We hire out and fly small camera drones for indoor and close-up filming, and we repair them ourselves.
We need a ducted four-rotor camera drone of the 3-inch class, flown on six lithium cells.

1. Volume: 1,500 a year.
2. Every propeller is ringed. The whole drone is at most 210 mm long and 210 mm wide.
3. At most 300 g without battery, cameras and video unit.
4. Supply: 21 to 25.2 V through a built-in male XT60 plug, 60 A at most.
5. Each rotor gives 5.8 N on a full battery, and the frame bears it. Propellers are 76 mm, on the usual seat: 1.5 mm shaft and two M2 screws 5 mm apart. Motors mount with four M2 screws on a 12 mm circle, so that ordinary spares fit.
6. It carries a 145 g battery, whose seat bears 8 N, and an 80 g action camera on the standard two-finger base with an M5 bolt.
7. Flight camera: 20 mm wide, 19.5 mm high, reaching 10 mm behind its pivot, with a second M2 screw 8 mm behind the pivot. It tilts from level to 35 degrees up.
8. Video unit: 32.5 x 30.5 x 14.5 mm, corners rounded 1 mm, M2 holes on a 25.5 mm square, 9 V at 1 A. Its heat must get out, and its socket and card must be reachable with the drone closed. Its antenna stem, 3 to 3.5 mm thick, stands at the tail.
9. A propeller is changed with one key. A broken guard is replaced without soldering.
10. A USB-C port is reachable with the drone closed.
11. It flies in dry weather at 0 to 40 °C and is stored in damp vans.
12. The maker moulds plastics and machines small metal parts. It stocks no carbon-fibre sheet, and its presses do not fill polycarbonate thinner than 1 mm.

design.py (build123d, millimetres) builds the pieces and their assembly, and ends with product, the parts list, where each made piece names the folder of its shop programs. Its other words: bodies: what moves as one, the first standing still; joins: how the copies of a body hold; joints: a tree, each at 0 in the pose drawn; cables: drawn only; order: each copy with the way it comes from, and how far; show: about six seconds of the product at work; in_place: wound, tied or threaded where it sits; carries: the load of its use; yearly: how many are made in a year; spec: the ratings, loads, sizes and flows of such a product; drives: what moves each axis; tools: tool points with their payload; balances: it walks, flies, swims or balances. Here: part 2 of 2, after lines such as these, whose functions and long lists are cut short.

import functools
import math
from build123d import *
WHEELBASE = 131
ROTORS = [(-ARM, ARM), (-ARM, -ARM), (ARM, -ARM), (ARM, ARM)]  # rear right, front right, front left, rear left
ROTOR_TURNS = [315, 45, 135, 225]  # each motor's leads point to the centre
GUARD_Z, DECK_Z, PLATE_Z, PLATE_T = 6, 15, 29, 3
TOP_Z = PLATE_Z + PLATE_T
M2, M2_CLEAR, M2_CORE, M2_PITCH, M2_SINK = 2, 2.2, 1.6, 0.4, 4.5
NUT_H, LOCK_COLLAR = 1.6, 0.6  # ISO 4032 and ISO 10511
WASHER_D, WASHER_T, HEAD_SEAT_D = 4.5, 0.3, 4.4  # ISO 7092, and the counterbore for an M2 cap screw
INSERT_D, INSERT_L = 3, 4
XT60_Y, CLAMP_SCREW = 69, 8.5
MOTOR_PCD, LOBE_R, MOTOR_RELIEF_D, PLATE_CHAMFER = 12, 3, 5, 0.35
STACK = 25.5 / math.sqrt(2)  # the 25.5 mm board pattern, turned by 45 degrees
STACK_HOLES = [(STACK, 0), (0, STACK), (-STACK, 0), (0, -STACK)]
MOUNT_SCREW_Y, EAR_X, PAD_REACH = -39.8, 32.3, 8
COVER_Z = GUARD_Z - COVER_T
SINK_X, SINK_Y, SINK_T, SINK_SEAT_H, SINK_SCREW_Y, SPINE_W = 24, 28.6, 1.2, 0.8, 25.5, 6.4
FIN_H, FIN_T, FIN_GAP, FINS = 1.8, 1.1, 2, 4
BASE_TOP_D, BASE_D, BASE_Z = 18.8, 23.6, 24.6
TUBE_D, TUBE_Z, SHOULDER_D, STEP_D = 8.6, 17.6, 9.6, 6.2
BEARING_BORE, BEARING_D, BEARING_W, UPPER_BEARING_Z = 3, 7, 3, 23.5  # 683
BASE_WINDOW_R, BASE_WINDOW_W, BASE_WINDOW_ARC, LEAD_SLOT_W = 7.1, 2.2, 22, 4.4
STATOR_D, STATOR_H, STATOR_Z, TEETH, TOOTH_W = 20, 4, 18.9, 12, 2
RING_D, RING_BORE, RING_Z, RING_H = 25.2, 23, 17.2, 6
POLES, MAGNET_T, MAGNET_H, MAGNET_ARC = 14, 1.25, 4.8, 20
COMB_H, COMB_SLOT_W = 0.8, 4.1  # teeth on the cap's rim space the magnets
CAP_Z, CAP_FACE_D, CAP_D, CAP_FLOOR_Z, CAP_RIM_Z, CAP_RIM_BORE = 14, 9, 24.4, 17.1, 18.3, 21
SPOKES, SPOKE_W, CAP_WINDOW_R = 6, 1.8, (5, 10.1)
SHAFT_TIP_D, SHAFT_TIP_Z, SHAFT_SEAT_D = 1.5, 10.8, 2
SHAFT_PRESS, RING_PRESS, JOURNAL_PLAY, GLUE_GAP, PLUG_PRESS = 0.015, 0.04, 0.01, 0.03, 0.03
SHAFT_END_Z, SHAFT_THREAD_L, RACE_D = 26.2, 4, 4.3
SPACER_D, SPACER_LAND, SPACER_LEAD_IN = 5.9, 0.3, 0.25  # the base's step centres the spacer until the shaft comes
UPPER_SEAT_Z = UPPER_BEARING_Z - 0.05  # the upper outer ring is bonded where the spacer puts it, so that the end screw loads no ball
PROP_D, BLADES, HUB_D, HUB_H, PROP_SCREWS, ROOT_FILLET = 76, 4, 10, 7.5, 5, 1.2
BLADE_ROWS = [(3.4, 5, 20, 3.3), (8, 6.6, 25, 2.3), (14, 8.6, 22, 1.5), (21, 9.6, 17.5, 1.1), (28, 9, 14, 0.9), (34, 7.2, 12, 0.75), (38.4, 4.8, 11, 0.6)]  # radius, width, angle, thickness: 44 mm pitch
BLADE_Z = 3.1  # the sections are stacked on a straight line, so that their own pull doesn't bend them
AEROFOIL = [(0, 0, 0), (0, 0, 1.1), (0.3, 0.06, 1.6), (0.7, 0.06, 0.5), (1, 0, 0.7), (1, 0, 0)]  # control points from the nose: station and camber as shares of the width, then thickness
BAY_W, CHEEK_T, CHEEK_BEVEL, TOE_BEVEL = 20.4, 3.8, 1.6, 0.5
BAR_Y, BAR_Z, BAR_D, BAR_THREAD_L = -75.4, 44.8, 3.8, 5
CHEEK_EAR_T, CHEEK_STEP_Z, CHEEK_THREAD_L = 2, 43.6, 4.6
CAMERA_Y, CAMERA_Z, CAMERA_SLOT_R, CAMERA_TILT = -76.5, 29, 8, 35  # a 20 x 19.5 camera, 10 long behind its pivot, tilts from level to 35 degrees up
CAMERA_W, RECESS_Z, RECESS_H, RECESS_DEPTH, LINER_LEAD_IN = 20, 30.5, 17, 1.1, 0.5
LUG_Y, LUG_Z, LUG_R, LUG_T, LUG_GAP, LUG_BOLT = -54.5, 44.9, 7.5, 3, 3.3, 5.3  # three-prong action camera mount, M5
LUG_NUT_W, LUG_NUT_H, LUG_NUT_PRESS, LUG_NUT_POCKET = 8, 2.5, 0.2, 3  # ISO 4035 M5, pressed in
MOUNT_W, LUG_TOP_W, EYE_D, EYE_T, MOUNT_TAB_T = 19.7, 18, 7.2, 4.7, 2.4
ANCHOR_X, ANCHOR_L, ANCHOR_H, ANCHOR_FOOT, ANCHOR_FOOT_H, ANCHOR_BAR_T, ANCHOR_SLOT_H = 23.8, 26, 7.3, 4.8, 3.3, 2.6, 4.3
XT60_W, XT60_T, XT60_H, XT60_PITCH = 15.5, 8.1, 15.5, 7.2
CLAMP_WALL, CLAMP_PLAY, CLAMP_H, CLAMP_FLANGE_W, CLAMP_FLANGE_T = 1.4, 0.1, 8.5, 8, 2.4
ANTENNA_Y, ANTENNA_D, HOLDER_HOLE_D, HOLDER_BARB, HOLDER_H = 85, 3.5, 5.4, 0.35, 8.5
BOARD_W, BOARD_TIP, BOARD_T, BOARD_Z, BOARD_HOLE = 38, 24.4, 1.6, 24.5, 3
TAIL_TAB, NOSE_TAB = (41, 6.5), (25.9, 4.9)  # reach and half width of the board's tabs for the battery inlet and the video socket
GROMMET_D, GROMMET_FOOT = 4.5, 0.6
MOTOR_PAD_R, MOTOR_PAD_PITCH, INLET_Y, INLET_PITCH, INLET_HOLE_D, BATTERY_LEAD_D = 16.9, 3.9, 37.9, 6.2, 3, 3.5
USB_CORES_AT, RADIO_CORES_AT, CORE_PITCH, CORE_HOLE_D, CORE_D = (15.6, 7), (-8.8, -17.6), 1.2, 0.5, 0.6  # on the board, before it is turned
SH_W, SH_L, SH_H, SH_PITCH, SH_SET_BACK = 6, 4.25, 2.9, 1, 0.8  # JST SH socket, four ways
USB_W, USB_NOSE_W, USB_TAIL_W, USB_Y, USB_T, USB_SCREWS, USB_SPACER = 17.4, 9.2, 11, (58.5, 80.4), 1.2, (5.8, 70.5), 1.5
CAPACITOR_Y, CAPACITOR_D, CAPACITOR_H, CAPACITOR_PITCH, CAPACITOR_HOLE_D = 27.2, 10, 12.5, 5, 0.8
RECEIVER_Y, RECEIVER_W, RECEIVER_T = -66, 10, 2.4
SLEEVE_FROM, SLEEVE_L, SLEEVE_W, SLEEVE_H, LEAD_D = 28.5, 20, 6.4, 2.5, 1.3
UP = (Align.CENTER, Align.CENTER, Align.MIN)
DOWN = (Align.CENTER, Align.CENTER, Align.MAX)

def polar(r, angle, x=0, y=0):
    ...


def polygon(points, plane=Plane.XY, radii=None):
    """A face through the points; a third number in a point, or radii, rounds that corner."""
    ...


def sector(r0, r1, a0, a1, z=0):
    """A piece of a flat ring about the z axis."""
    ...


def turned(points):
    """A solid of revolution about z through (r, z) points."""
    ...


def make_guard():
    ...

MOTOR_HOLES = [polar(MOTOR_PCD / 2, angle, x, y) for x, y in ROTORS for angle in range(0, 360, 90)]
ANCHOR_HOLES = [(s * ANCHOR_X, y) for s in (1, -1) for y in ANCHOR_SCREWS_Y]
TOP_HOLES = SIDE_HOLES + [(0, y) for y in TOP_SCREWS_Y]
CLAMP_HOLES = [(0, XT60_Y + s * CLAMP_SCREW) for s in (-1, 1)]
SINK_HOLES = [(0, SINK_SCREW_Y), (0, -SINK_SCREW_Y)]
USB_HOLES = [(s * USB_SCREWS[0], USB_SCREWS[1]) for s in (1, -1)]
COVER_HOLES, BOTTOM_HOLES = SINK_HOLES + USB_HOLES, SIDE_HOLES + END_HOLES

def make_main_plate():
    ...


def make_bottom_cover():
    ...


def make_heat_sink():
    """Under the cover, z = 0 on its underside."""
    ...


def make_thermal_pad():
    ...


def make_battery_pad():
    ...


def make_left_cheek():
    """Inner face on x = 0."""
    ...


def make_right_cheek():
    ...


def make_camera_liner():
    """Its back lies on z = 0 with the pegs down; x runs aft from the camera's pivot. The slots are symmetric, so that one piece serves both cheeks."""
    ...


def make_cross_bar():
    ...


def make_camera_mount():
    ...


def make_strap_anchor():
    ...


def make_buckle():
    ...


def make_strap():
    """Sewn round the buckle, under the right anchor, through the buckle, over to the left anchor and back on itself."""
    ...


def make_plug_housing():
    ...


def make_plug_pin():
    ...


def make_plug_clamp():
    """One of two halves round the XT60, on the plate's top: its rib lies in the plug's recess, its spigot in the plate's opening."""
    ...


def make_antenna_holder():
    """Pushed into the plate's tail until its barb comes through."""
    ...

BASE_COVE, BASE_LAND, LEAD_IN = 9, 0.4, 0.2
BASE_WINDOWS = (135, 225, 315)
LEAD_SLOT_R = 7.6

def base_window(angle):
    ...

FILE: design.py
def lead_slot():
    with BuildSketch() as sketch:
        with Locations(Location(polar(LEAD_SLOT_R + 3, 45), 45)):
            SlotCenterToCenter(6, LEAD_SLOT_W)
    return sketch.face()


def make_motor_base():
    bore, step, seat_z = (BEARING_D + GLUE_GAP) / 2, STEP_D / 2, STATOR_Z + STATOR_H
    with BuildPart() as base:
        with BuildSketch(Plane.XZ):
            with BuildLine():
                cove = RadiusArc((BASE_D / 2, BASE_Z + BASE_LAND), (BASE_TOP_D / 2 + 0.3, PLATE_Z - 0.4), BASE_COVE)
                Polyline(cove @ 1, (BASE_TOP_D / 2 - 0.2, PLATE_Z), (bore + LEAD_IN, PLATE_Z), (bore, PLATE_Z - LEAD_IN), (bore, UPPER_SEAT_Z), (step, UPPER_SEAT_Z),
                         (step, TUBE_Z + BEARING_W), (bore, TUBE_Z + BEARING_W), (bore, TUBE_Z + LEAD_IN), (bore + LEAD_IN, TUBE_Z), (TUBE_D / 2 - LEAD_IN, TUBE_Z),
                         (TUBE_D / 2, TUBE_Z + LEAD_IN), (TUBE_D / 2, seat_z), (SHOULDER_D / 2, seat_z), (SHOULDER_D / 2, BASE_Z), (BASE_D / 2, BASE_Z), cove @ 0)
            make_face()
        revolve(axis=Axis.Z)
        with BuildSketch(Plane.XY.offset(BASE_Z)):
            with PolarLocations(MOTOR_PCD / 2, 4):
                Circle(M2 / 2)
            add([base_window(angle) for angle in BASE_WINDOWS])
            add(lead_slot())
        extrude(amount=PLATE_Z - BASE_Z, mode=Mode.SUBTRACT)
    return base.part


def make_stator_core():
    with BuildPart() as core:
        with BuildSketch(Plane.XY.offset(STATOR_Z)):
            Circle(5.4)
            with PolarLocations(7.3, TEETH):
                Rectangle(4.4, TOOTH_W)
            add([sector(STATOR_D / 2 - 0.7, STATOR_D / 2, k * 360 / TEETH - 11.5, k * 360 / TEETH + 11.5) for k in range(TEETH)])
            Circle(TUBE_D / 2 + 0.02, mode=Mode.SUBTRACT)
        extrude(amount=STATOR_H)
    return core.part


def make_stator_winding():
    middle, wire = STATOR_Z + STATOR_H / 2, 0.9
    with BuildPart() as coil:
        for k, over in enumerate((0.9, 1.25, 1.4, 1.3)):
            r = 5.55 + k * wire
            width = 2 * r * math.tan(math.pi / TEETH) - 0.1
            with BuildPart() as turn:
                with BuildSketch(Plane((r, 0, middle), (0, 1, 0), (1, 0, 0))):
                    RectangleRounded(width, STATOR_H + 2 * over, over)
                extrude(amount=wire)
                chamfer(turn.edges().filter_by(Plane.YZ), 0.25)
        with Locations((7.3, 0, middle)):
            Box(4.4, TOOTH_W, STATOR_H, mode=Mode.SUBTRACT)
    with BuildPart() as winding:
        with PolarLocations(0, TEETH):
            add(coil.part)
        add(turned([(r, STATOR_Z + STATOR_H + z) for r, z in ((5.1, 0.1), (5.95, 0.1), (5.95, 0.55), (5.1, 0.55))]))
    return winding.part


RING_EDGE = 0.2
RING_PROFILE = [(RING_D / 2 - RING_EDGE, RING_Z), (RING_D / 2, RING_Z + RING_EDGE), (RING_D / 2, RING_Z + RING_H - RING_EDGE), (RING_D / 2 - RING_EDGE, RING_Z + RING_H),
                (RING_BORE / 2, RING_Z + RING_H), (RING_BORE / 2, RING_Z + LEAD_IN), (RING_BORE / 2 + LEAD_IN, RING_Z)]


def make_flux_ring():
    return turned(RING_PROFILE)


def make_magnet():
    with BuildPart() as magnet:
        extrude(sector(RING_BORE / 2 - 0.02 - MAGNET_T, RING_BORE / 2 - 0.02, -MAGNET_ARC / 2, MAGNET_ARC / 2, CAP_RIM_Z), MAGNET_H, dir=(0, 0, 1))
    return magnet.part


CAP_LAND, CAP_CORNER = 0.6, 1.05
SPIGOT_R, COMB_Z = (RING_BORE + RING_PRESS) / 2, CAP_RIM_Z + COMB_H
CAP_PROFILE = [(CAP_FACE_D / 2, CAP_Z), (CAP_D / 2, RING_Z - CAP_LAND), (CAP_D / 2, RING_Z), (SPIGOT_R, RING_Z), (SPIGOT_R, CAP_RIM_Z - LEAD_IN), (SPIGOT_R - LEAD_IN, CAP_RIM_Z),
               (SPIGOT_R - LEAD_IN, COMB_Z), (CAP_RIM_BORE / 2, COMB_Z), (CAP_RIM_BORE / 2, CAP_FLOOR_Z), (SHAFT_SEAT_D / 2, CAP_FLOOR_Z), (SHAFT_SEAT_D / 2, CAP_Z)]
PROP_HOLES = [polar(s * PROP_SCREWS / 2, 45) for s in (1, -1)]


def cap_window():
    """The opening between two spokes, about the x axis."""
    with BuildSketch() as sketch:
        add(sector(*CAP_WINDOW_R, -180 / SPOKES, 180 / SPOKES))
        with PolarLocations(CAP_WINDOW_R[1], 2, -180 / SPOKES, 720 / SPOKES):
            Rectangle(CAP_D, SPOKE_W, mode=Mode.SUBTRACT)
        fillet(sketch.vertices(), CAP_CORNER)
    return sketch.face()


def make_bell_cap():
    with BuildPart() as cap:
        add(turned(CAP_PROFILE))
        with BuildSketch(Plane.XY.offset(CAP_Z)):
            with PolarLocations(0, SPOKES):
                add(cap_window())
            with Locations(*PROP_HOLES):
                Circle(M2 / 2)
        extrude(amount=CAP_FLOOR_Z - CAP_Z, mode=Mode.SUBTRACT)
        with Locations((0, 0, CAP_RIM_Z)), PolarLocations(CAP_RIM_BORE / 2, POLES):
            Box(COMB_SLOT_W, COMB_SLOT_W, COMB_H, align=UP, mode=Mode.SUBTRACT)
    return cap.part


JOURNAL_D = BEARING_BORE - JOURNAL_PLAY  # the bell slides out when its end screw is undone
SHAFT_PROFILE = [(0, SHAFT_TIP_Z), (SHAFT_TIP_D / 2 - 0.15, SHAFT_TIP_Z), (SHAFT_TIP_D / 2, SHAFT_TIP_Z + 0.15), (SHAFT_TIP_D / 2, CAP_Z + 0.1), ((SHAFT_SEAT_D + SHAFT_PRESS) / 2, CAP_Z + 0.5),
                 ((SHAFT_SEAT_D + SHAFT_PRESS) / 2, CAP_FLOOR_Z), (RACE_D / 2, CAP_FLOOR_Z), (RACE_D / 2, TUBE_Z), (JOURNAL_D / 2, TUBE_Z), (JOURNAL_D / 2, SHAFT_END_Z - 0.15),
                 (JOURNAL_D / 2 - 0.15, SHAFT_END_Z), (0, SHAFT_END_Z)]


def make_motor_shaft():
    with BuildPart() as shaft:
        add(turned(SHAFT_PROFILE))
        with Locations((0, 0, SHAFT_END_Z)):
            Cylinder(M2 / 2, SHAFT_THREAD_L, align=DOWN, mode=Mode.SUBTRACT)
            Cylinder(M2_CORE / 2, SHAFT_THREAD_L + 2 * M2_PITCH, align=DOWN, mode=Mode.SUBTRACT)
    return shaft.part


def spacer_end(z, way):
    """One end of the bearing spacer, from the bore to the outside; only its land touches the bearing."""
    bore = BEARING_BORE / 2
    return [(bore, z + way * SPACER_LEAD_IN), (bore + SPACER_LEAD_IN, z), (RACE_D / 2, z), (RACE_D / 2, z + way * SPACER_LAND), (SPACER_D / 2, z + way * SPACER_LAND)]


def make_bearing_spacer():
    """Between the inner rings, which the end screw clamps against the shaft's collar.."""
    return turned(spacer_end(TUBE_Z + BEARING_W, 1) + spacer_end(UPPER_BEARING_Z, -1)[::-1])


HAND_PLANE = Plane((0, 0, 0), z_dir=(1, -1, 0))  # through both screw holes


def blade_curve(row, side):
    """Control points (y, z) of a blade's back (1), mean line (0) or face (-1), from its round nose to its thin trailing edge."""
    _, width, angle, thickness = row
    slope, half = math.tan(math.radians(angle)), side * thickness / 2 / math.cos(math.radians(angle))
    return [((0.45 - at) * width, BLADE_Z + ((0.45 - at) * slope + camber) * width + half * share) for at, camber, share in AEROFOIL]


def blade_section(row):
    with BuildSketch(Plane.YZ.offset(row[0])) as sketch:
        with BuildLine():
            Bezier(*blade_curve(row, 1))
            Bezier(*blade_curve(row, -1))
        make_face()
    return sketch.sketch.face()


@functools.cache
def make_anticlockwise_propeller():
    with BuildPart() as blade:
        loft([blade_section(row) for row in BLADE_ROWS])
        Cylinder(PROP_D / 2, 4 * HUB_H, mode=Mode.INTERSECT)
    with BuildPart() as propeller:
        with BuildSketch(Plane.XZ.rotated((0, 0, 45))):  # a slight barrel, for draft both ways
            with BuildLine():
                wall = ThreePointArc((HUB_D / 2 - 0.1, 0), (HUB_D / 2, BLADE_Z), (HUB_D / 2 - 0.2, HUB_H))
                Polyline(wall @ 1, (0, HUB_H), (0, 0), wall @ 0)
            make_face()
        revolve(axis=Axis.Z)
        with PolarLocations(0, BLADES):
            add(blade.part)
        fillet([edge for edge in propeller.edges().filter_by(GeomType.BSPLINE) if math.hypot(*tuple(edge @ 0.5)[:2]) < HUB_D / 2 + 0.1], ROOT_FILLET)
        Hole(SHAFT_TIP_D / 2 + 0.03)
        with Locations(*PROP_HOLES):
            Hole(M2_CLEAR / 2)
    return propeller.part


def make_clockwise_propeller():
    with BuildPart() as propeller:
        add(make_anticlockwise_propeller())
        mirror(about=HAND_PLANE, mode=Mode.REPLACE)
    return propeller.part


# ---------------------------------------------------------------- electrics

def on_diagonal(r, side, angle=45):
    """A point of the board, along one of its diagonals and to the side of it; the diagonal at 45 degrees points aft."""
    return polar(side, angle + 90, *polar(r, angle))


def board_outline(inset=0.0):
    """A square with a tab at the tail and at the nose; the other corners are clipped, so that it passes the guard's bosses."""
    corner, points = (BOARD_W / 2 - inset) * math.sqrt(2), []
    for angle, tab in ((45, TAIL_TAB), (135, None), (225, NOSE_TAB), (315, None)):
        reach, half = (size - inset for size in tab or (BOARD_TIP, 0))
        side = [(corner - half, half), (reach, half)] if tab else [(reach, corner - reach)]
        points += [on_diagonal(r, -w, angle) for r, w in side] + [on_diagonal(r, w, angle) for r, w in side[::-1]]
    return points


BOARD_HOLES = [polar(STACK, angle) for angle in range(45, 360, 90)]
INLET_HOLES, CAPACITOR_HOLES = ([on_diagonal(y, s * pitch / 2) for s in (1, -1)] for y, pitch in ((INLET_Y, INLET_PITCH), (CAPACITOR_Y, CAPACITOR_PITCH)))  # plus, then minus
USB_CORE_HOLES, RADIO_CORE_HOLES = ([(x + (k - 1.5) * CORE_PITCH, y) for k in range(4)] for x, y in (USB_CORES_AT, RADIO_CORES_AT))


def make_control_board():
    """It hangs face down, so that every pad and the video socket look into the open bay."""
    with BuildPart() as board:
        extrude(polygon(board_outline()), BOARD_T)
        for holes, d in ((BOARD_HOLES, BOARD_HOLE), (INLET_HOLES, INLET_HOLE_D), (CAPACITOR_HOLES, CAPACITOR_HOLE_D), (USB_CORE_HOLES + RADIO_CORE_HOLES, CORE_HOLE_D)):
            with Locations(*holes):
                Hole(d / 2)
    return board.part


def usb_outline():
    """It tapers between the rear ducts, and into the guard's notch."""
    side = [(USB_NOSE_W / 2, USB_Y[0]), (USB_W / 2, USB_SCREWS[1] - 4), (USB_W / 2, USB_SCREWS[1] + 4), (USB_TAIL_W / 2, USB_Y[1])]
    return side + [(-x, y) for x, y in side[::-1]]


def make_usb_board():
    with BuildPart() as board:
        extrude(polygon(usb_outline()), USB_T)
        with Locations(*USB_HOLES):
            Hole(M2_CLEAR / 2)
    return board.part


def lead_plug(width):
    """JST SH, keyed by two ribs; the origin is under the socket's mouth."""
    with BuildPart() as plug:
        with Locations((0, 0.6, SH_H / 2 + 0.2)):
            Box(width, 5, SH_H - 1.1)
        with Locations((0, 0.6, SH_H / 2 - 0.7)), GridLocations(SH_W - 1.5, 0, 2, 1):
            Box(0.5, 5, 0.4, align=DOWN)
        with Locations((0, -1.4, SH_H / 2)):
            Box(SH_W + 0.6, 1, SH_H - 0.2)
    return plug.part


def make_lead_plug():
    return lead_plug(SH_W - 1 + PLUG_PRESS)


def make_lead_socket():
    with BuildPart() as socket:
        with Locations((0, SH_L / 2)):
            Box(SH_W, SH_L, SH_H, align=UP)
        add(lead_plug(SH_W - 1), mode=Mode.SUBTRACT)
    return socket.part


def make_grommet():
    bore, neck, rim, top = M2 / 2, BOARD_HOLE / 2, GROMMET_D / 2, PLATE_Z - NUT_H - BOARD_Z
    return turned([(bore, -GROMMET_FOOT), (rim, -GROMMET_FOOT), (rim, 0), (neck, 0), (neck, BOARD_T), (rim, BOARD_T), (rim, top), (bore, top)])


def make_capacitor():
    """It hangs by its leads, with its vent free below."""
    r = CAPACITOR_D / 2
    with BuildPart() as capacitor:
        add(turned([(0, 0), (r, 0, 0.4), (r, CAPACITOR_H - 2.8), (r - 0.4, CAPACITOR_H - 2.2), (r, CAPACITOR_H - 1.6), (r, CAPACITOR_H, 0.5), (0, CAPACITOR_H)]))
        with Locations((0, 0, CAPACITOR_H)), GridLocations(CAPACITOR_PITCH, 0, 2, 1):
            Cylinder(CAPACITOR_HOLE_D / 2 - 0.1, BOARD_T + 0.8, align=UP)
    return capacitor.part


def make_receiver():
    with BuildPart() as receiver:
        Box(RECEIVER_W, RECEIVER_W, RECEIVER_T, align=UP)
        fillet(receiver.edges().filter_by(Axis.Z), 0.8)
        with Locations((0, -2.5, RECEIVER_T)):
            Cylinder(1.8, 3.4, align=UP)
    return receiver.part

def make_lead_sleeve():
    with BuildPart() as sleeve:
        with BuildSketch(Plane.YZ):
            RectangleRounded(SLEEVE_W, SLEEVE_H, 0.9)
            RectangleRounded(SLEEVE_W - 0.9, SLEEVE_H - 0.9, 0.45, mode=Mode.SUBTRACT)
        extrude(amount=SLEEVE_L)
    return sleeve.part


# ---------------------------------------------------------------- standard parts

def ring(bore, outside, height):
    return turned([(bore / 2, 0), (outside / 2, 0), (outside / 2, height), (bore / 2, height)])


def screw(length, head, top):
    """An M2 screw with a hexagon socket; head: its (r, z) outline from the shank outward and up."""
    with BuildPart() as part:
        add(turned([(0, -length), (M2 / 2 - 0.24, -length), (M2 / 2, 0.24 - length), *head, (0, top)]))
        with BuildSketch(Plane.XY.offset(top)):
            RegularPolygon(0.75 if top > 1.5 else 0.65, 6, major_radius=False)
        extrude(amount=-max(0.55 * top, 0.75), mode=Mode.SUBTRACT)
    return part.part


def cap_screw(length):
    return screw(length, [(M2 / 2, 0), (1.9, 0), (1.9, 1.8), (1.72, 2)], 2)


def button_screw(length):
    return screw(length, [(M2 / 2, 0), (1.75, 0), (1.75, 0.9, 1.0), (0.85, 1.3)], 1.3)


def countersunk_screw(length):
    return screw(length, [(M2 / 2, -1.24), (2.24, 0)], 0)


def nut(collar=0.0):
    with BuildPart() as part:
        with BuildSketch():
            RegularPolygon(2, 6, major_radius=False)
        extrude(amount=NUT_H)
        add(turned([(0, 0), (2, 0), (2.35, 0.27), (2.35, NUT_H - 0.27), (2, NUT_H), (0, NUT_H)]), mode=Mode.INTERSECT)
        if collar:
            add(turned([(0, NUT_H), (1.9, NUT_H), (1.9, NUT_H + collar - 0.3), (1.6, NUT_H + collar), (0, NUT_H + collar)]))
        Hole(M2 / 2)
    return part.part


def lug_nut():
    with BuildPart() as part:
        with BuildSketch():
            RegularPolygon(LUG_NUT_W / 2, 6, major_radius=False, rotation=30)
        extrude(amount=LUG_NUT_H)
        add(turned([(2.5, 0), (4, 0), (4.7, 0.5), (4.7, LUG_NUT_H - 0.5), (4, LUG_NUT_H), (2.5, LUG_NUT_H)]), mode=Mode.INTERSECT)
    return part.part


def insert():
    return turned([(M2 / 2, -INSERT_L), (INSERT_D / 2, -INSERT_L), (INSERT_D / 2, 0), (M2 / 2, 0)])


# ---------------------------------------------------------------- assembly

ROTOR_PLACES = [Location((x, y, 0), turn) for (x, y), turn in zip(ROTORS, (0, 90, 180, 270))]
ROTOR_NAMES = ["rear right", "front right", "front left", "rear left"]
MOTOR_PLACES = [place * Rot(0, 0, -90) for place in ROTOR_PLACES]
PROP_Z, SLEEVE_Z = CAP_Z - HUB_H, PLATE_Z - SLEEVE_H / 2
USB_Z, SOCKET_Y = GUARD_Z + USB_SPACER, USB_Y[0] + SH_SET_BACK
SOCKET_PLACES = [Location((0, SOCKET_Y, USB_Z + USB_T)), Location((0, RECEIVER_Y + RECEIVER_W / 2, GUARD_Z + RECEIVER_T), 180)]
BOARD_PLACE = Location((0, 0, BOARD_Z + BOARD_T), (0, 180, 45))
FLIP = Rot(180, 0, 0)

if __name__ == "__main__":
    base, core, winding, flux_ring, magnet, cap, shaft = (make() for make in (make_motor_base, make_stator_core, make_stator_winding, make_flux_ring, make_magnet, make_bell_cap, make_motor_shaft))
    inner_ring, outer_ring = ring(BEARING_BORE, RACE_D, BEARING_W), ring(RACE_D + 0.1, BEARING_D, BEARING_W)
    bearing_spacer, usb_spacer, clamp, socket, plug = make_bearing_spacer(), ring(M2_CLEAR, 4, USB_SPACER), make_plug_clamp(), make_lead_socket(), make_lead_plug()
    clockwise, anticlockwise = make_clockwise_propeller(), make_anticlockwise_propeller()
    liner, anchor, grommet, sleeve, pin, brass = make_camera_liner(), make_strap_anchor(), make_grommet(), make_lead_sleeve(), make_plug_pin(), insert()
    plain_nut, lock_nut = nut(), nut(LOCK_COLLAR)
    cap_screws = {length: cap_screw(length) for length in (3, 5, 6, 10, 14)}
    button_screws = {length: button_screw(length) for length in (4, 6, 8, 10)}
    sunk_screw = countersunk_screw(6)
    washer = ring(M2_CLEAR, WASHER_D, WASHER_T)
    assembly = Compound(children=[
        Location() * make_guard(),  # Guard-1
        Location((0, 0, PLATE_Z)) * make_main_plate(),  # Main plate-1
        Location((0, 0, COVER_Z)) * make_bottom_cover(),  # Bottom cover-1
        Location((0, 0, COVER_Z)) * make_heat_sink(),  # Heat sink-1
        Location((0, 0, COVER_Z + SINK_SEAT_H)) * make_thermal_pad(),  # Thermal pad-1
        Location((0, 0, TOP_Z)) * make_battery_pad(),  # Battery pad-1
        Location((BAY_W / 2, 0, 0)) * make_left_cheek(),  # Left cheek-1
        Location((-BAY_W / 2, 0, 0)) * make_right_cheek(),  # Right cheek-1
        *[Location(Plane((s * (BAY_W / 2 + RECESS_DEPTH), CAMERA_Y, RECESS_Z), (0, 1, 0), (-s, 0, 0))) * liner for s in (1, -1)],  # Camera liner
        Location((0, BAR_Y, BAR_Z), (0, 90, 0)) * make_cross_bar(),  # Cross bar-1
        Location() * make_camera_mount(),  # Camera mount-1
        Location(Plane.YZ.shift_origin((0, LUG_Y, LUG_Z)).offset(LUG_NUT_POCKET - LUG_NUT_H - MOUNT_W / 2)) * lug_nut(),  # Lug nut-1
        *[Location((s * ANCHOR_X, 0, TOP_Z)) * anchor for s in (1, -1)],  # Strap anchor
        Location() * make_strap(),  # Strap-1
        Location() * make_buckle(),  # Buckle-1
        *[Location((0, XT60_Y, TOP_Z), turn) * clamp for turn in (180, 0)],  # Plug clamp
        Location((0, ANTENNA_Y, TOP_Z)) * make_antenna_holder(),  # Antenna holder-1
        Location((0, XT60_Y, PLATE_Z)) * make_plug_housing(),  # Battery plug-1
        *[Location((s * XT60_PITCH / 2, XT60_Y, PLATE_Z)) * pin for s in (1, -1)],  # Plug pin
        *[place * base for place in MOTOR_PLACES],  # Motor base
        *[place * core for place in MOTOR_PLACES],  # Stator core
        *[place * winding for place in MOTOR_PLACES],  # Stator winding
        *[place * Pos(0, 0, z) * outer_ring for place in MOTOR_PLACES for z in (TUBE_Z, UPPER_BEARING_Z)],  # Bearing outer ring
        *[place * Pos(0, 0, z) * inner_ring for place in MOTOR_PLACES for z in (TUBE_Z, UPPER_BEARING_Z)],  # Bearing inner ring
        *[place * cap for place in MOTOR_PLACES],  # Bell cap
        *[place * flux_ring for place in MOTOR_PLACES],  # Flux ring
        *[place * Rot(0, 0, k * 360 / POLES) * magnet for place in MOTOR_PLACES for k in range(POLES)],  # Magnet
        *[place * shaft for place in MOTOR_PLACES],  # Motor shaft
        *[place * bearing_spacer for place in MOTOR_PLACES],  # Bearing spacer
        *[place * Pos(0, 0, UPPER_BEARING_Z + BEARING_W) * cap_screws[3] for place in MOTOR_PLACES],  # Shaft screw
        *[place * Pos(0, 0, PROP_Z) * clockwise for place in MOTOR_PLACES[0::2]],  # Clockwise propeller
        *[place * Pos(0, 0, PROP_Z) * anticlockwise for place in MOTOR_PLACES[1::2]],  # Anticlockwise propeller
        *[place * Pos(x, y, PROP_Z) * FLIP * cap_screws[10] for place in MOTOR_PLACES for x, y in PROP_HOLES],  # Propeller screw
        *[Location((x, y, TOP_Z)) * cap_screws[6] for x, y in MOTOR_HOLES],  # Motor screw
        *[Location((*polar(SLEEVE_FROM, turn + 180), SLEEVE_Z), turn + 180) * sleeve for turn in ROTOR_TURNS],  # Lead sleeve
        BOARD_PLACE * make_control_board(),  # Control board-1
        *[Location((x, y, BOARD_Z)) * grommet for x, y in STACK_HOLES],  # Grommet
        *[Location((x, y, TOP_Z)) * button_screws[10] for x, y in STACK_HOLES],  # Board screw
        *[Location((x, y, z)) * FLIP * plain_nut for z in (PLATE_Z, BOARD_Z - GROMMET_FOOT) for x, y in STACK_HOLES],  # Board nut
        Location((0, 0, USB_Z)) * make_usb_board(),  # USB board-1
        *[place * socket for place in SOCKET_PLACES],  # Lead socket
        *[place * plug for place in SOCKET_PLACES],  # Lead plug
        *[Location((x, y, GUARD_Z)) * usb_spacer for x, y in USB_HOLES],  # USB spacer
        *[Location((x, y, COVER_Z)) * FLIP * button_screws[8] for x, y in USB_HOLES],  # USB screw
        *[Location((x, y, USB_Z + USB_T)) * lock_nut for x, y in USB_HOLES],  # USB nut
        Location((0, CAPACITOR_Y, BOARD_Z - CAPACITOR_H)) * make_capacitor(),  # Capacitor-1
        Location((0, RECEIVER_Y, GUARD_Z)) * make_receiver(),  # Receiver-1
        *[Location((x, y, PLATE_Z)) * brass for x, y in TOP_HOLES],  # Insert
        *[Location((x, y, GUARD_Z)) * FLIP * brass for x, y in BOTTOM_HOLES[:4]],  # Insert
        *[Location((x, y, TOP_Z)) * button_screws[6] for x, y in TOP_HOLES[:3]],  # Plate screw
        *[Location((x, y, TOP_Z + CLAMP_FLANGE_T)) * button_screws[8] for x, y in CLAMP_HOLES],  # Clamp screw
        Location((*CLAMP_HOLES[0], PLATE_Z)) * FLIP * lock_nut,  # Clamp nut-1
        *[Location((x, y, COVER_Z)) * FLIP * cap_screws[5] for x, y in BOTTOM_HOLES[:4]],  # Cover screw
        *[Location((x, y, COVER_Z)) * FLIP * washer for x, y in BOTTOM_HOLES[4:]],  # Nose washer
        *[Location((x, y, COVER_Z - WASHER_T)) * FLIP * cap_screws[14] for x, y in BOTTOM_HOLES[4:]],  # Nose screw
        *[Location((x, y, GUARD_Z)) * button_screws[4] for x, y in SINK_HOLES],  # Sink screw
        *[Location((s * (BAY_W / 2 + CHEEK_EAR_T), BAR_Y, BAR_Z), (0, s * 90, 0)) * cap_screws[6] for s in (1, -1)],  # Bar screw
        *[Location((x, y, PLATE_Z)) * FLIP * sunk_screw for x, y in ANCHOR_HOLES],  # Anchor screw
        Location((0, MOUNT_SCREW_Y, TOP_Z + MOUNT_TAB_T)) * button_screws[8],  # Mount screw-1
        Location((0, MOUNT_SCREW_Y, PLATE_Z)) * FLIP * lock_nut,  # Mount nut-1
    ])


def copies(name, count, first=1):
    return [f"{name}-{k}" for k in range(first, first + count)]


def thread(start, end, male=False):
    return {"male": male, "d": M2, "pitch": M2_PITCH, "from": list(start), "to": list(end)}


def button(length):
    return {"bought": f"button head socket screw M2x{length}", "material": "steel", "finish": "nickel", "threads": [thread((0, 0, 0), (0, 0, -length), True)]}


def propeller_of(n):
    return f"{'Clockwise' if n % 2 else 'Anticlockwise'} propeller-{(n + 1) // 2}"


def rotor_copies(n):
    return [f"{name}-{n}" for name in ("Bell cap", "Flux ring", "Motor shaft", "Bearing spacer", "Shaft screw")] + [propeller_of(n)] + copies("Magnet", POLES, POLES * (n - 1) + 1) \
        + copies("Bearing inner ring", 2, 2 * n - 1) + copies("Propeller screw", 2, 2 * n - 1)


def motor_joins(n):
    """Shaft and flux ring are pressed and bonded to the cap; the stator and the bearings' outer rings sit in retaining compound, which cures with the shaft in."""
    return [*[[f"{name}-{n}", f"Bell cap-{n}", how] for name in ("Motor shaft", "Flux ring") for how in ("press", "glue")],
            *[[magnet, f"Flux ring-{n}", "glue"] for magnet in copies("Magnet", POLES, POLES * (n - 1) + 1)],
            *[[name, f"Motor base-{n}", "glue"] for name in [f"Stator core-{n}", *copies("Bearing outer ring", 2, 2 * n - 1)]]]


ABOVE, BELOW = [0, 0, 1], [0, 0, -1]


def put(names, way=None, travel=15):
    names = [names] if isinstance(names, str) else names
    return {"put": names, "from": way, "travel": travel} if way else {"put": names}


def motor_steps(n):
    bearing = lambda k: [f"Bearing outer ring-{k}", f"Bearing inner ring-{k}"]
    bell = [put(f"Bell cap-{n}"), put(f"Motor shaft-{n}", ABOVE), put(f"Flux ring-{n}", ABOVE), put(copies("Magnet", POLES, POLES * (n - 1) + 1), ABOVE)]
    # The finished bell is spun and trimmed with balancing putty inside its rim, to 0.005 g mm
    return {"group": f"motor {n}", "steps": [put(f"Motor base-{n}"), put([f"Stator core-{n}", f"Stator winding-{n}"], BELOW), put(bearing(2 * n - 1), BELOW), put(f"Bearing spacer-{n}", ABOVE),
                                             put(bearing(2 * n), ABOVE), {"group": f"bell {n}", "steps": bell}, put(f"@bell {n}", BELOW), put(f"Shaft screw-{n}", ABOVE)]}


def on_board(x, y):
    """A point of the control board's face, in the aircraft."""
    return list((BOARD_PLACE * Pos(x, y, BOARD_T)).position)


def cable(d, finish, *points):
    return {"d": d, "finish": finish, "through": [["frame", list(at), list(way)] for at, way in points]}


def motor_lead(turn, phase):
    """From the winding through the base's slot, the sleeve and the guard's notch, and round the board's edge to its pad underneath."""
    def at(r, side, z):
        return (*polar(side, turn + 270, *polar(r, turn + 180)), z)

    way, side, pad, motor, under = polar(1, turn), phase * (LEAD_D + 0.1), phase * MOTOR_PAD_PITCH, WHEELBASE / 2, BOARD_Z - LEAD_D / 2 - 0.1
    aside = polar(phase * 0.5, turn + 270, *way)
    return cable(LEAD_D, "black rubber", (at(motor - 7.6, side, BASE_Z + 0.3), (*way, 0.5)), (at(SLEEVE_FROM + SLEEVE_L + 0.3, side, SLEEVE_Z), (*way, 0)), (at(SLEEVE_FROM - 0.3, side, SLEEVE_Z), (*way, 0)),
                 (at(21.7, 0.8 * pad, 25.8), (*aside, -1.15)), (at(MOTOR_PAD_R + 1, pad, under), (*way, 0)))


def battery_lead(s):
    """Slanting out of the plug's open cup, and along the guard's saddle to its hole in the board's tail."""
    x, z, slant, bend = s * XT60_PITCH / 2, BOARD_Z - BATTERY_LEAD_D / 2, 45, 3.5 * BATTERY_LEAD_D
    rise, run = polar(bend, slant)
    return cable(BATTERY_LEAD_D, "red rubber" if s > 0 else "black rubber", ((x, XT60_Y, z + bend - rise), (0, *polar(-1, slant))), ((x, XT60_Y - run, z), (0, -1, 0)),
                 ((s * INLET_PITCH / 2, INLET_Y, z), (0, -1, 0)))


def plug_end(k, socket, side):
    """Where core k enters a plug."""
    return tuple((SOCKET_PLACES[socket] * Pos(side * k * SH_PITCH, -1.9, SH_H / 2)).position), (0, side, 0)


def usb_core(k):
    """Down behind the video unit and under the capacitor; the loop lets the cover down far enough to unplug it.
    Half a twist before the plug takes each pad to the pin of its own number: 1 VBUS, 2 D-, 3 D+, 4 ground."""
    x, y, z = on_board(*USB_CORE_HOLES[int(1.5 - k)])
    loop = [(35, 7, 1, 0), (39, 11, 0, 1), (42, 15, 1, 0), (45, 11, 0, -1), (48.5, 7, 1, 0)]  # y, z and their way
    twist = ((0, 53, 8.6 + k * 0.8), (-0.35 * k, 1, 0.5))
    return cable(CORE_D, "black rubber", ((x, y, z), BELOW), ((x, y + 2.5, z - 3), (0, 1, -0.5)), ((x, 22, 16), BELOW), ((k * 0.9 - 3.6, 27, 8), (0.5, 1, -0.3)),
                 *[((k * 0.8, y, z), (0, *way)) for y, z, *way in loop], twist, plug_end(-k, 0, 1))


def receiver_core(k):
    """Down beside the video socket, with a loop like the USB lead's."""
    x, y, z = on_board(*RADIO_CORE_HOLES[int(1.5 - k)])
    loop = [(-35, 7, -1, 0), (-39, 11, 0, 1), (-42.5, 15, -1, 0), (-46, 11, 0, -1), (-50, 7, -1, 0)]
    return cable(CORE_D, "black rubber", ((x, y, z), BELOW), ((x, y - 2.5, z - 3), (0, -1, -0.7)), ((k * 0.9 - 4.6, -27, 13), (0.6, -1, -1.4)), *[((k * 0.8, y, z), (0, *way)) for y, z, *way in loop], plug_end(k, 1, -1))


CARBON, GREY, TPU = "#232325 plastic", "#8d8d94 anodised aluminium", "#2b2b2b plastic"
STATOR = "wound stator 2004, 12 slots, insulated 0.2 mm laminations, 11 turns a tooth in delta, for a brushless motor of 2650 rpm/V, 25.2 V, 17 A"
STRAP = "hook-and-loop battery strap 15 x 220 with steel buckle"
PLUG = "XT60 male battery plug, 60 A"
MOTORS = range(1, len(ROTORS) + 1)
LOCKED = [(copies("Shaft screw", 4), copies("Motor shaft", 4)), (copies("Motor screw", 16), sorted(4 * copies("Motor base", 4))), (copies("Anchor screw", 4), sorted(2 * copies("Strap anchor", 2))),
          (copies("Bar screw", 2), 2 * ["Cross bar-1"]), (copies("Nose screw", 2), ["Right cheek-1", "Left cheek-1"]), (copies("Sink screw", 2), 2 * ["Heat sink-1"]),
          (2 * copies("Board screw", 4), copies("Board nut", 8)), (copies("Plate screw", 3) + ["Clamp screw-2"] + copies("Cover screw", 4), copies("Insert", 8))]

product = {
    "name": "Mage Pro HD ducted FPV cinewhoop quadcopter",
    "yearly": 1500,
    "pieces": {
        "Guard": {"folder": "guard", "material": "PA6", "finish": "#303032 plastic"},
        "Main plate": {"folder": "main_plate", "material": "phenolic laminate", "finish": CARBON},
        "Bottom cover": {"folder": "bottom_cover", "material": "phenolic laminate", "finish": CARBON},
        "Heat sink": {"folder": "heat_sink", "material": "aluminium 6061-T6", "finish": "#3a3a3e anodised aluminium", "threads": [thread((x, y, 0), (x, y, -SINK_T - FIN_H)) for x, y in SINK_HOLES]},
        "Thermal pad": {"folder": "thermal_pad", "material": "silicone", "finish": "#9aa4ad plastic"},
        "Battery pad": {"folder": "battery_pad", "material": "rubber CR", "finish": "black rubber"},
        "Left cheek": {"folder": "left_cheek", "material": "aluminium 7075-T6", "finish": GREY},
        "Right cheek": {"folder": "right_cheek", "material": "aluminium 7075-T6", "finish": GREY},
        "Camera liner": {"folder": "camera_liner", "material": "TPU", "finish": TPU},
        "Cross bar": {"folder": "cross_bar", "material": "aluminium 6061-T6", "finish": "#7f878c anodised aluminium"},
        "Camera mount": {"folder": "camera_mount", "material": "PETG", "finish": TPU},
        "Strap anchor": {"folder": "strap_anchor", "material": "aluminium 7075-T6", "finish": GREY},
        "Plug clamp": {"folder": "plug_clamp", "material": "PA6", "finish": "#303032 plastic"},
        "Antenna holder": {"folder": "antenna_holder", "material": "TPU", "finish": TPU},
        "Motor base": {"folder": "motor_base", "material": "aluminium 7075-T6", "finish": "#3b3c40 anodised aluminium"},
        "Bell cap": {"folder": "bell_cap", "material": "aluminium 7075-T6", "finish": "#9c1428 anodised aluminium"},
        "Flux ring": {"folder": "flux_ring", "material": "free-cutting steel 11SMnPb30", "finish": "#68726f nickel"},
        "Motor shaft": {"folder": "motor_shaft", "material": "stainless steel 420", "finish": "stainless steel"},
        "Bearing spacer": {"folder": "bearing_spacer", "material": "brass C360", "finish": "brass"},
        "Clockwise propeller": {"folder": "clockwise_propeller", "material": "PA6", "finish": "clear"},  # undyed, translucent nylon, as polycarbonate doesn't fill the blades' thin edges
        "Anticlockwise propeller": {"folder": "anticlockwise_propeller", "material": "PA6", "finish": "clear"},
        "Control board": {"folder": "control_board", "material": "FR4", "finish": "black plastic"},
        "USB board": {"folder": "usb_board", "material": "FR4", "finish": "black plastic"},
        "Stator core": {"bought": STATOR, "material": "electrical steel", "finish": "#39463c paint", "grams": 4},
        "Stator winding": {"bought": STATOR, "material": "copper", "finish": "copper", "grams": 3.4},
        "Magnet": {"bought": "neodymium arc magnet N52H 4.8 x 4 x 1.25", "material": "neodymium", "finish": "nickel", "grams": 0.2},
        "Bearing outer ring": {"bought": "BEARING 683"},
        "Bearing inner ring": {"bought": "BEARING 683"},
        "Strap": {"bought": STRAP, "material": "fabric", "finish": "#1d1d1f fabric", "grams": 5},
        "Buckle": {"bought": STRAP, "material": "steel", "finish": "chrome", "grams": 0.7},
        "Battery plug": {"bought": PLUG, "material": "PA6", "finish": "#55585a plastic", "grams": 1.3},
        "Plug pin": {"bought": PLUG, "material": "brass", "finish": "gold", "grams": 1.1},
        "Lead sleeve": {"bought": "heat-shrink sleeve 5 x 20, taped on", "material": "polyolefin", "finish": "black plastic", "grams": 0.15},
        "Grommet": {"bought": "silicone damping grommet M2", "material": "silicone", "finish": "#3565b0 plastic"},
        "Capacitor": {"bought": "hybrid polymer capacitor 470 uF 35 V, 10 x 12.5, 4.8 A ripple", "material": "aluminium", "finish": "#1c2340 plastic", "grams": 1.6},
        "Receiver": {"bought": "2.4 GHz radio receiver with ceramic aerial, 5 V 0.1 A", "material": "FR4", "finish": "black plastic", "grams": 0.6},
        "Lead socket": {"bought": "JST SH socket SM04B-SRSS-TB", "material": "PA6", "finish": "white plastic", "grams": 0.1},
        "Lead plug": {"bought": "JST SH plug SHR-04V-S-B", "material": "PA6", "finish": "white plastic", "grams": 0.05},
        "USB spacer": {"bought": "nylon spacer 2.2 x 4 x 1.5", "material": "PA6", "finish": "white plastic"},
        "Insert": {"bought": "INSERT M2x4"},
        "Motor screw": {"bought": "ISO4762 M2x6", "finish": "blackened steel"},
        "Shaft screw": {"bought": "ISO4762 M2x3", "finish": "blackened steel"},
        "Propeller screw": {"bought": "ISO4762 M2x10", "finish": "blackened steel"},  # with a nylon locking patch, which lasts through changes of propeller
        "Cover screw": {"bought": "ISO4762 M2x5", "finish": "nickel"},
        "Nose screw": {"bought": "ISO4762 M2x14", "finish": "nickel"},
        "Bar screw": {"bought": "ISO4762 M2x6", "finish": "nickel"},
        "Anchor screw": {"bought": "ISO10642 M2x6", "finish": "nickel"},
        "Board screw": button(10),
        "Plate screw": button(6),
        "USB screw": button(8),
        "Clamp screw": button(8),
        "Mount screw": button(8),
        "Sink screw": button(4),
        "Board nut": {"bought": "ISO4032 M2"},
        "Clamp nut": {"bought": "ISO10511 M2"},
        "USB nut": {"bought": "ISO10511 M2"},
        "Lug nut": {"bought": "ISO4035 M5"},
        "Nose washer": {"bought": "small washer ISO 7092 M2", "material": "steel", "finish": "blackened steel"},
        "Mount nut": {"bought": "ISO10511 M2", "finish": "nickel"},
    },
    "bodies": {"frame": ["Guard-1"], **{f"{name} rotor": rotor_copies(n) for n, name in zip(MOTORS, ROTOR_NAMES)}},
    "joins": [
        *[join for n in MOTORS for join in motor_joins(n)],
        *[[name, "Guard-1", "press"] for name in copies("Insert", 8)],  # knurled, and melted in with a hot tip
        ["Camera liner-1", "Left cheek-1", "press"], ["Camera liner-2", "Right cheek-1", "press"], ["Lug nut-1", "Camera mount-1", "press"], ["Antenna holder-1", "Main plate-1", "snap"],
        ["Capacitor-1", "Control board-1", "solder"], ["Lead socket-1", "USB board-1", "solder"], ["Lead socket-2", "Receiver-1", "solder"],
        *[[f"Lead plug-{k}", f"Lead socket-{k}", "press"] for k in (1, 2)],  # plugged, and held by the contacts' friction
        *[[name, "Main plate-1", "glue"] for name in ["Battery pad-1", *copies("Lead sleeve", 4)]],  # adhesive tape
        ["Thermal pad-1", "Heat sink-1", "glue"], ["Receiver-1", "Bottom cover-1", "glue"],  # the pad's own tack, and foam tape
        *[[screw, thread, "glue"] for screws, threads in LOCKED for screw, thread in zip(screws, threads)],  # medium threadlocker, which a key undoes
    ],
    "joints": [{"name": name, "type": "hinge", "on": "frame", "moves": f"{name} rotor", "at": [x, y, STATOR_Z + STATOR_H / 2], "axis": [0, 0, 1]} for name, (x, y) in zip(ROTOR_NAMES, ROTORS)],
    # 3.6 mN m per ampere: 8 A steady, 17 A peak. Full throttle at 22.2 V: 46,000 rpm, 11.6 A, 4.7 N
    "drives": [{"joint": name, "by": [f"Stator core-{n}", f"Flux ring-{n}"], "rated": 0.029, "peak": 0.06, "speed": 276000, "brake": False} for n, name in zip(MOTORS, ROTOR_NAMES)],
    "tools": [{"on": "Camera mount-1", "at": [0, LUG_Y, LUG_Z], "payload_kg": 0.08}],
    "balances": True,
    "carries": [{"on": ["Battery pad-1"], "newtons": 8}],  # a 145 g battery in a 5.5 g climb
    # Rails: battery 21 to 25.2 V, 33 A steady, 58 A at full throttle on a full battery, from the XT60 (60 A steady, 180 A peak) through two 14 AWG leads and four shunts, with capacitor and surge diode across it.
    #   Its copper is laid for 69 A, the four drives' peaks together; the flight controller reads the shunts and holds the throttle back at 60 A.
    #   9 V from one converter for the four gate drivers alone, and 9 V 1 A from a second for the keyed six-way socket of the buyer's video unit.
    #   5 V 1 A from the third, through a diode: the receiver (four-core lead) and the 3.3 V 0.5 A regulator for processors, inertial sensor and log memory. USB feeds 5 V on the bench, through another diode (four-core lead).
    # Each motor: three 24 AWG leads from its own three-phase bridge, 17 A peak; braked electrically, commutated by back-EMF.
    "cables": [
        *[motor_lead(turn, phase) for turn in ROTOR_TURNS for phase in (-1, 0, 1)],
        *[battery_lead(s) for s in (1, -1)],
        *[core(k) for core in (usb_core, receiver_core) for k in (-1.5, -0.5, 0.5, 1.5)],
    ],
    "order": [
        put("Guard-1"), put(copies("Insert", 4), ABOVE), put(copies("Insert", 4, 5), BELOW),
        {"group": "deck", "steps": [
            put("Main plate-1"), put(copies("Strap anchor", 2), ABOVE), put(copies("Anchor screw", 4), BELOW),
            *[step for n in MOTORS for step in (motor_steps(n), put(f"@motor {n}", BELOW, 25))],
            put(copies("Motor screw", 16), ABOVE), put(copies("Lead sleeve", 4), BELOW), put(copies("Board screw", 4), ABOVE), put(copies("Board nut", 4), BELOW),
            {"group": "board", "steps": [put("Control board-1"), put("Capacitor-1", BELOW), put(copies("Grommet", 4), ABOVE)]},  # battery, USB and receiver leads are soldered into it on the bench
            put("@board", BELOW), put(copies("Board nut", 4, 5), BELOW),
            {"group": "plug", "steps": [put(["Battery plug-1", *copies("Plug pin", 2)]), put("Plug clamp-1", [0, -1, 0]), put("Plug clamp-2", [0, 1, 0])]},
            put("@plug", ABOVE), put("Clamp screw-1", ABOVE), put("Clamp nut-1", BELOW),  # the motor leads and the plug's cups are soldered on the open underside, and the deck is run on a battery
            put("Camera mount-1", ABOVE, 25), put("Lug nut-1", [-1, 0, 0]), put("Mount screw-1", ABOVE, 25), put("Mount nut-1", BELOW), put("Antenna holder-1", ABOVE)]},
        put("@deck", ABOVE, 40), put(copies("Plate screw", 3) + ["Clamp screw-2"], ABOVE),
        put("Cross bar-1", [1, 0, 0], 25),
        *[step for k, (side, s) in enumerate((("Left", 1), ("Right", -1)), 1) for step in (
            {"group": f"{side} cheek", "steps": [put(f"{side} cheek-1"), put(f"Camera liner-{k}", [-s, 0, 0])]}, put(f"@{side} cheek", [s, 0, 0]), put(f"Bar screw-{k}", [s, 0, 0]))],
        {"group": "cover", "steps": [
            put("Bottom cover-1"), put("Heat sink-1", BELOW), put(copies("Sink screw", 2), ABOVE), put(["Thermal pad-1", "Receiver-1"], ABOVE),
            put(copies("USB screw", 2), BELOW), put(copies("USB spacer", 2), ABOVE), put("USB board-1", ABOVE), put(copies("Lead socket", 2), ABOVE),
            put(copies("USB nut", 2), ABOVE), put("Lead plug-1", [0, -1, 0], 6), put("Lead plug-2", [0, 1, 0], 6)]},
        put("@cover", BELOW, 25), put(copies("Nose washer", 2), BELOW), put(copies("Cover screw", 4) + copies("Nose screw", 2), BELOW, 20),
        put([propeller_of(n) for n in MOTORS], BELOW, 20), put(copies("Propeller screw", 8), BELOW, 20),
        put("Battery pad-1", ABOVE), {"put": ["Strap-1", "Buckle-1"], "in_place": "threaded"},
    ],
    "show": [
        *[{"move": {name: (-1) ** n * 360}, "seconds": 0.5} for n, name in zip(MOTORS, ROTOR_NAMES)],
        {"move": {name: (-1) ** n * 3600 for n, name in zip(MOTORS, ROTOR_NAMES)}, "seconds": 4, "steady": True},
    ],
    "spec": {"size": [186, 186, None], "grams": 266.5, "volts": 25.2, "mates": [["Main plate-1", "PCD 12"], ["Heat sink-1", "holes 25.5"]],
             "loads": [{"on": f"Motor base-{n}", "newtons": 5.8, "way": ABOVE, "at": [x, y, BASE_Z]} for n, (x, y) in zip(MOTORS, ROTORS)]},  # each rotor's thrust on a full battery
}
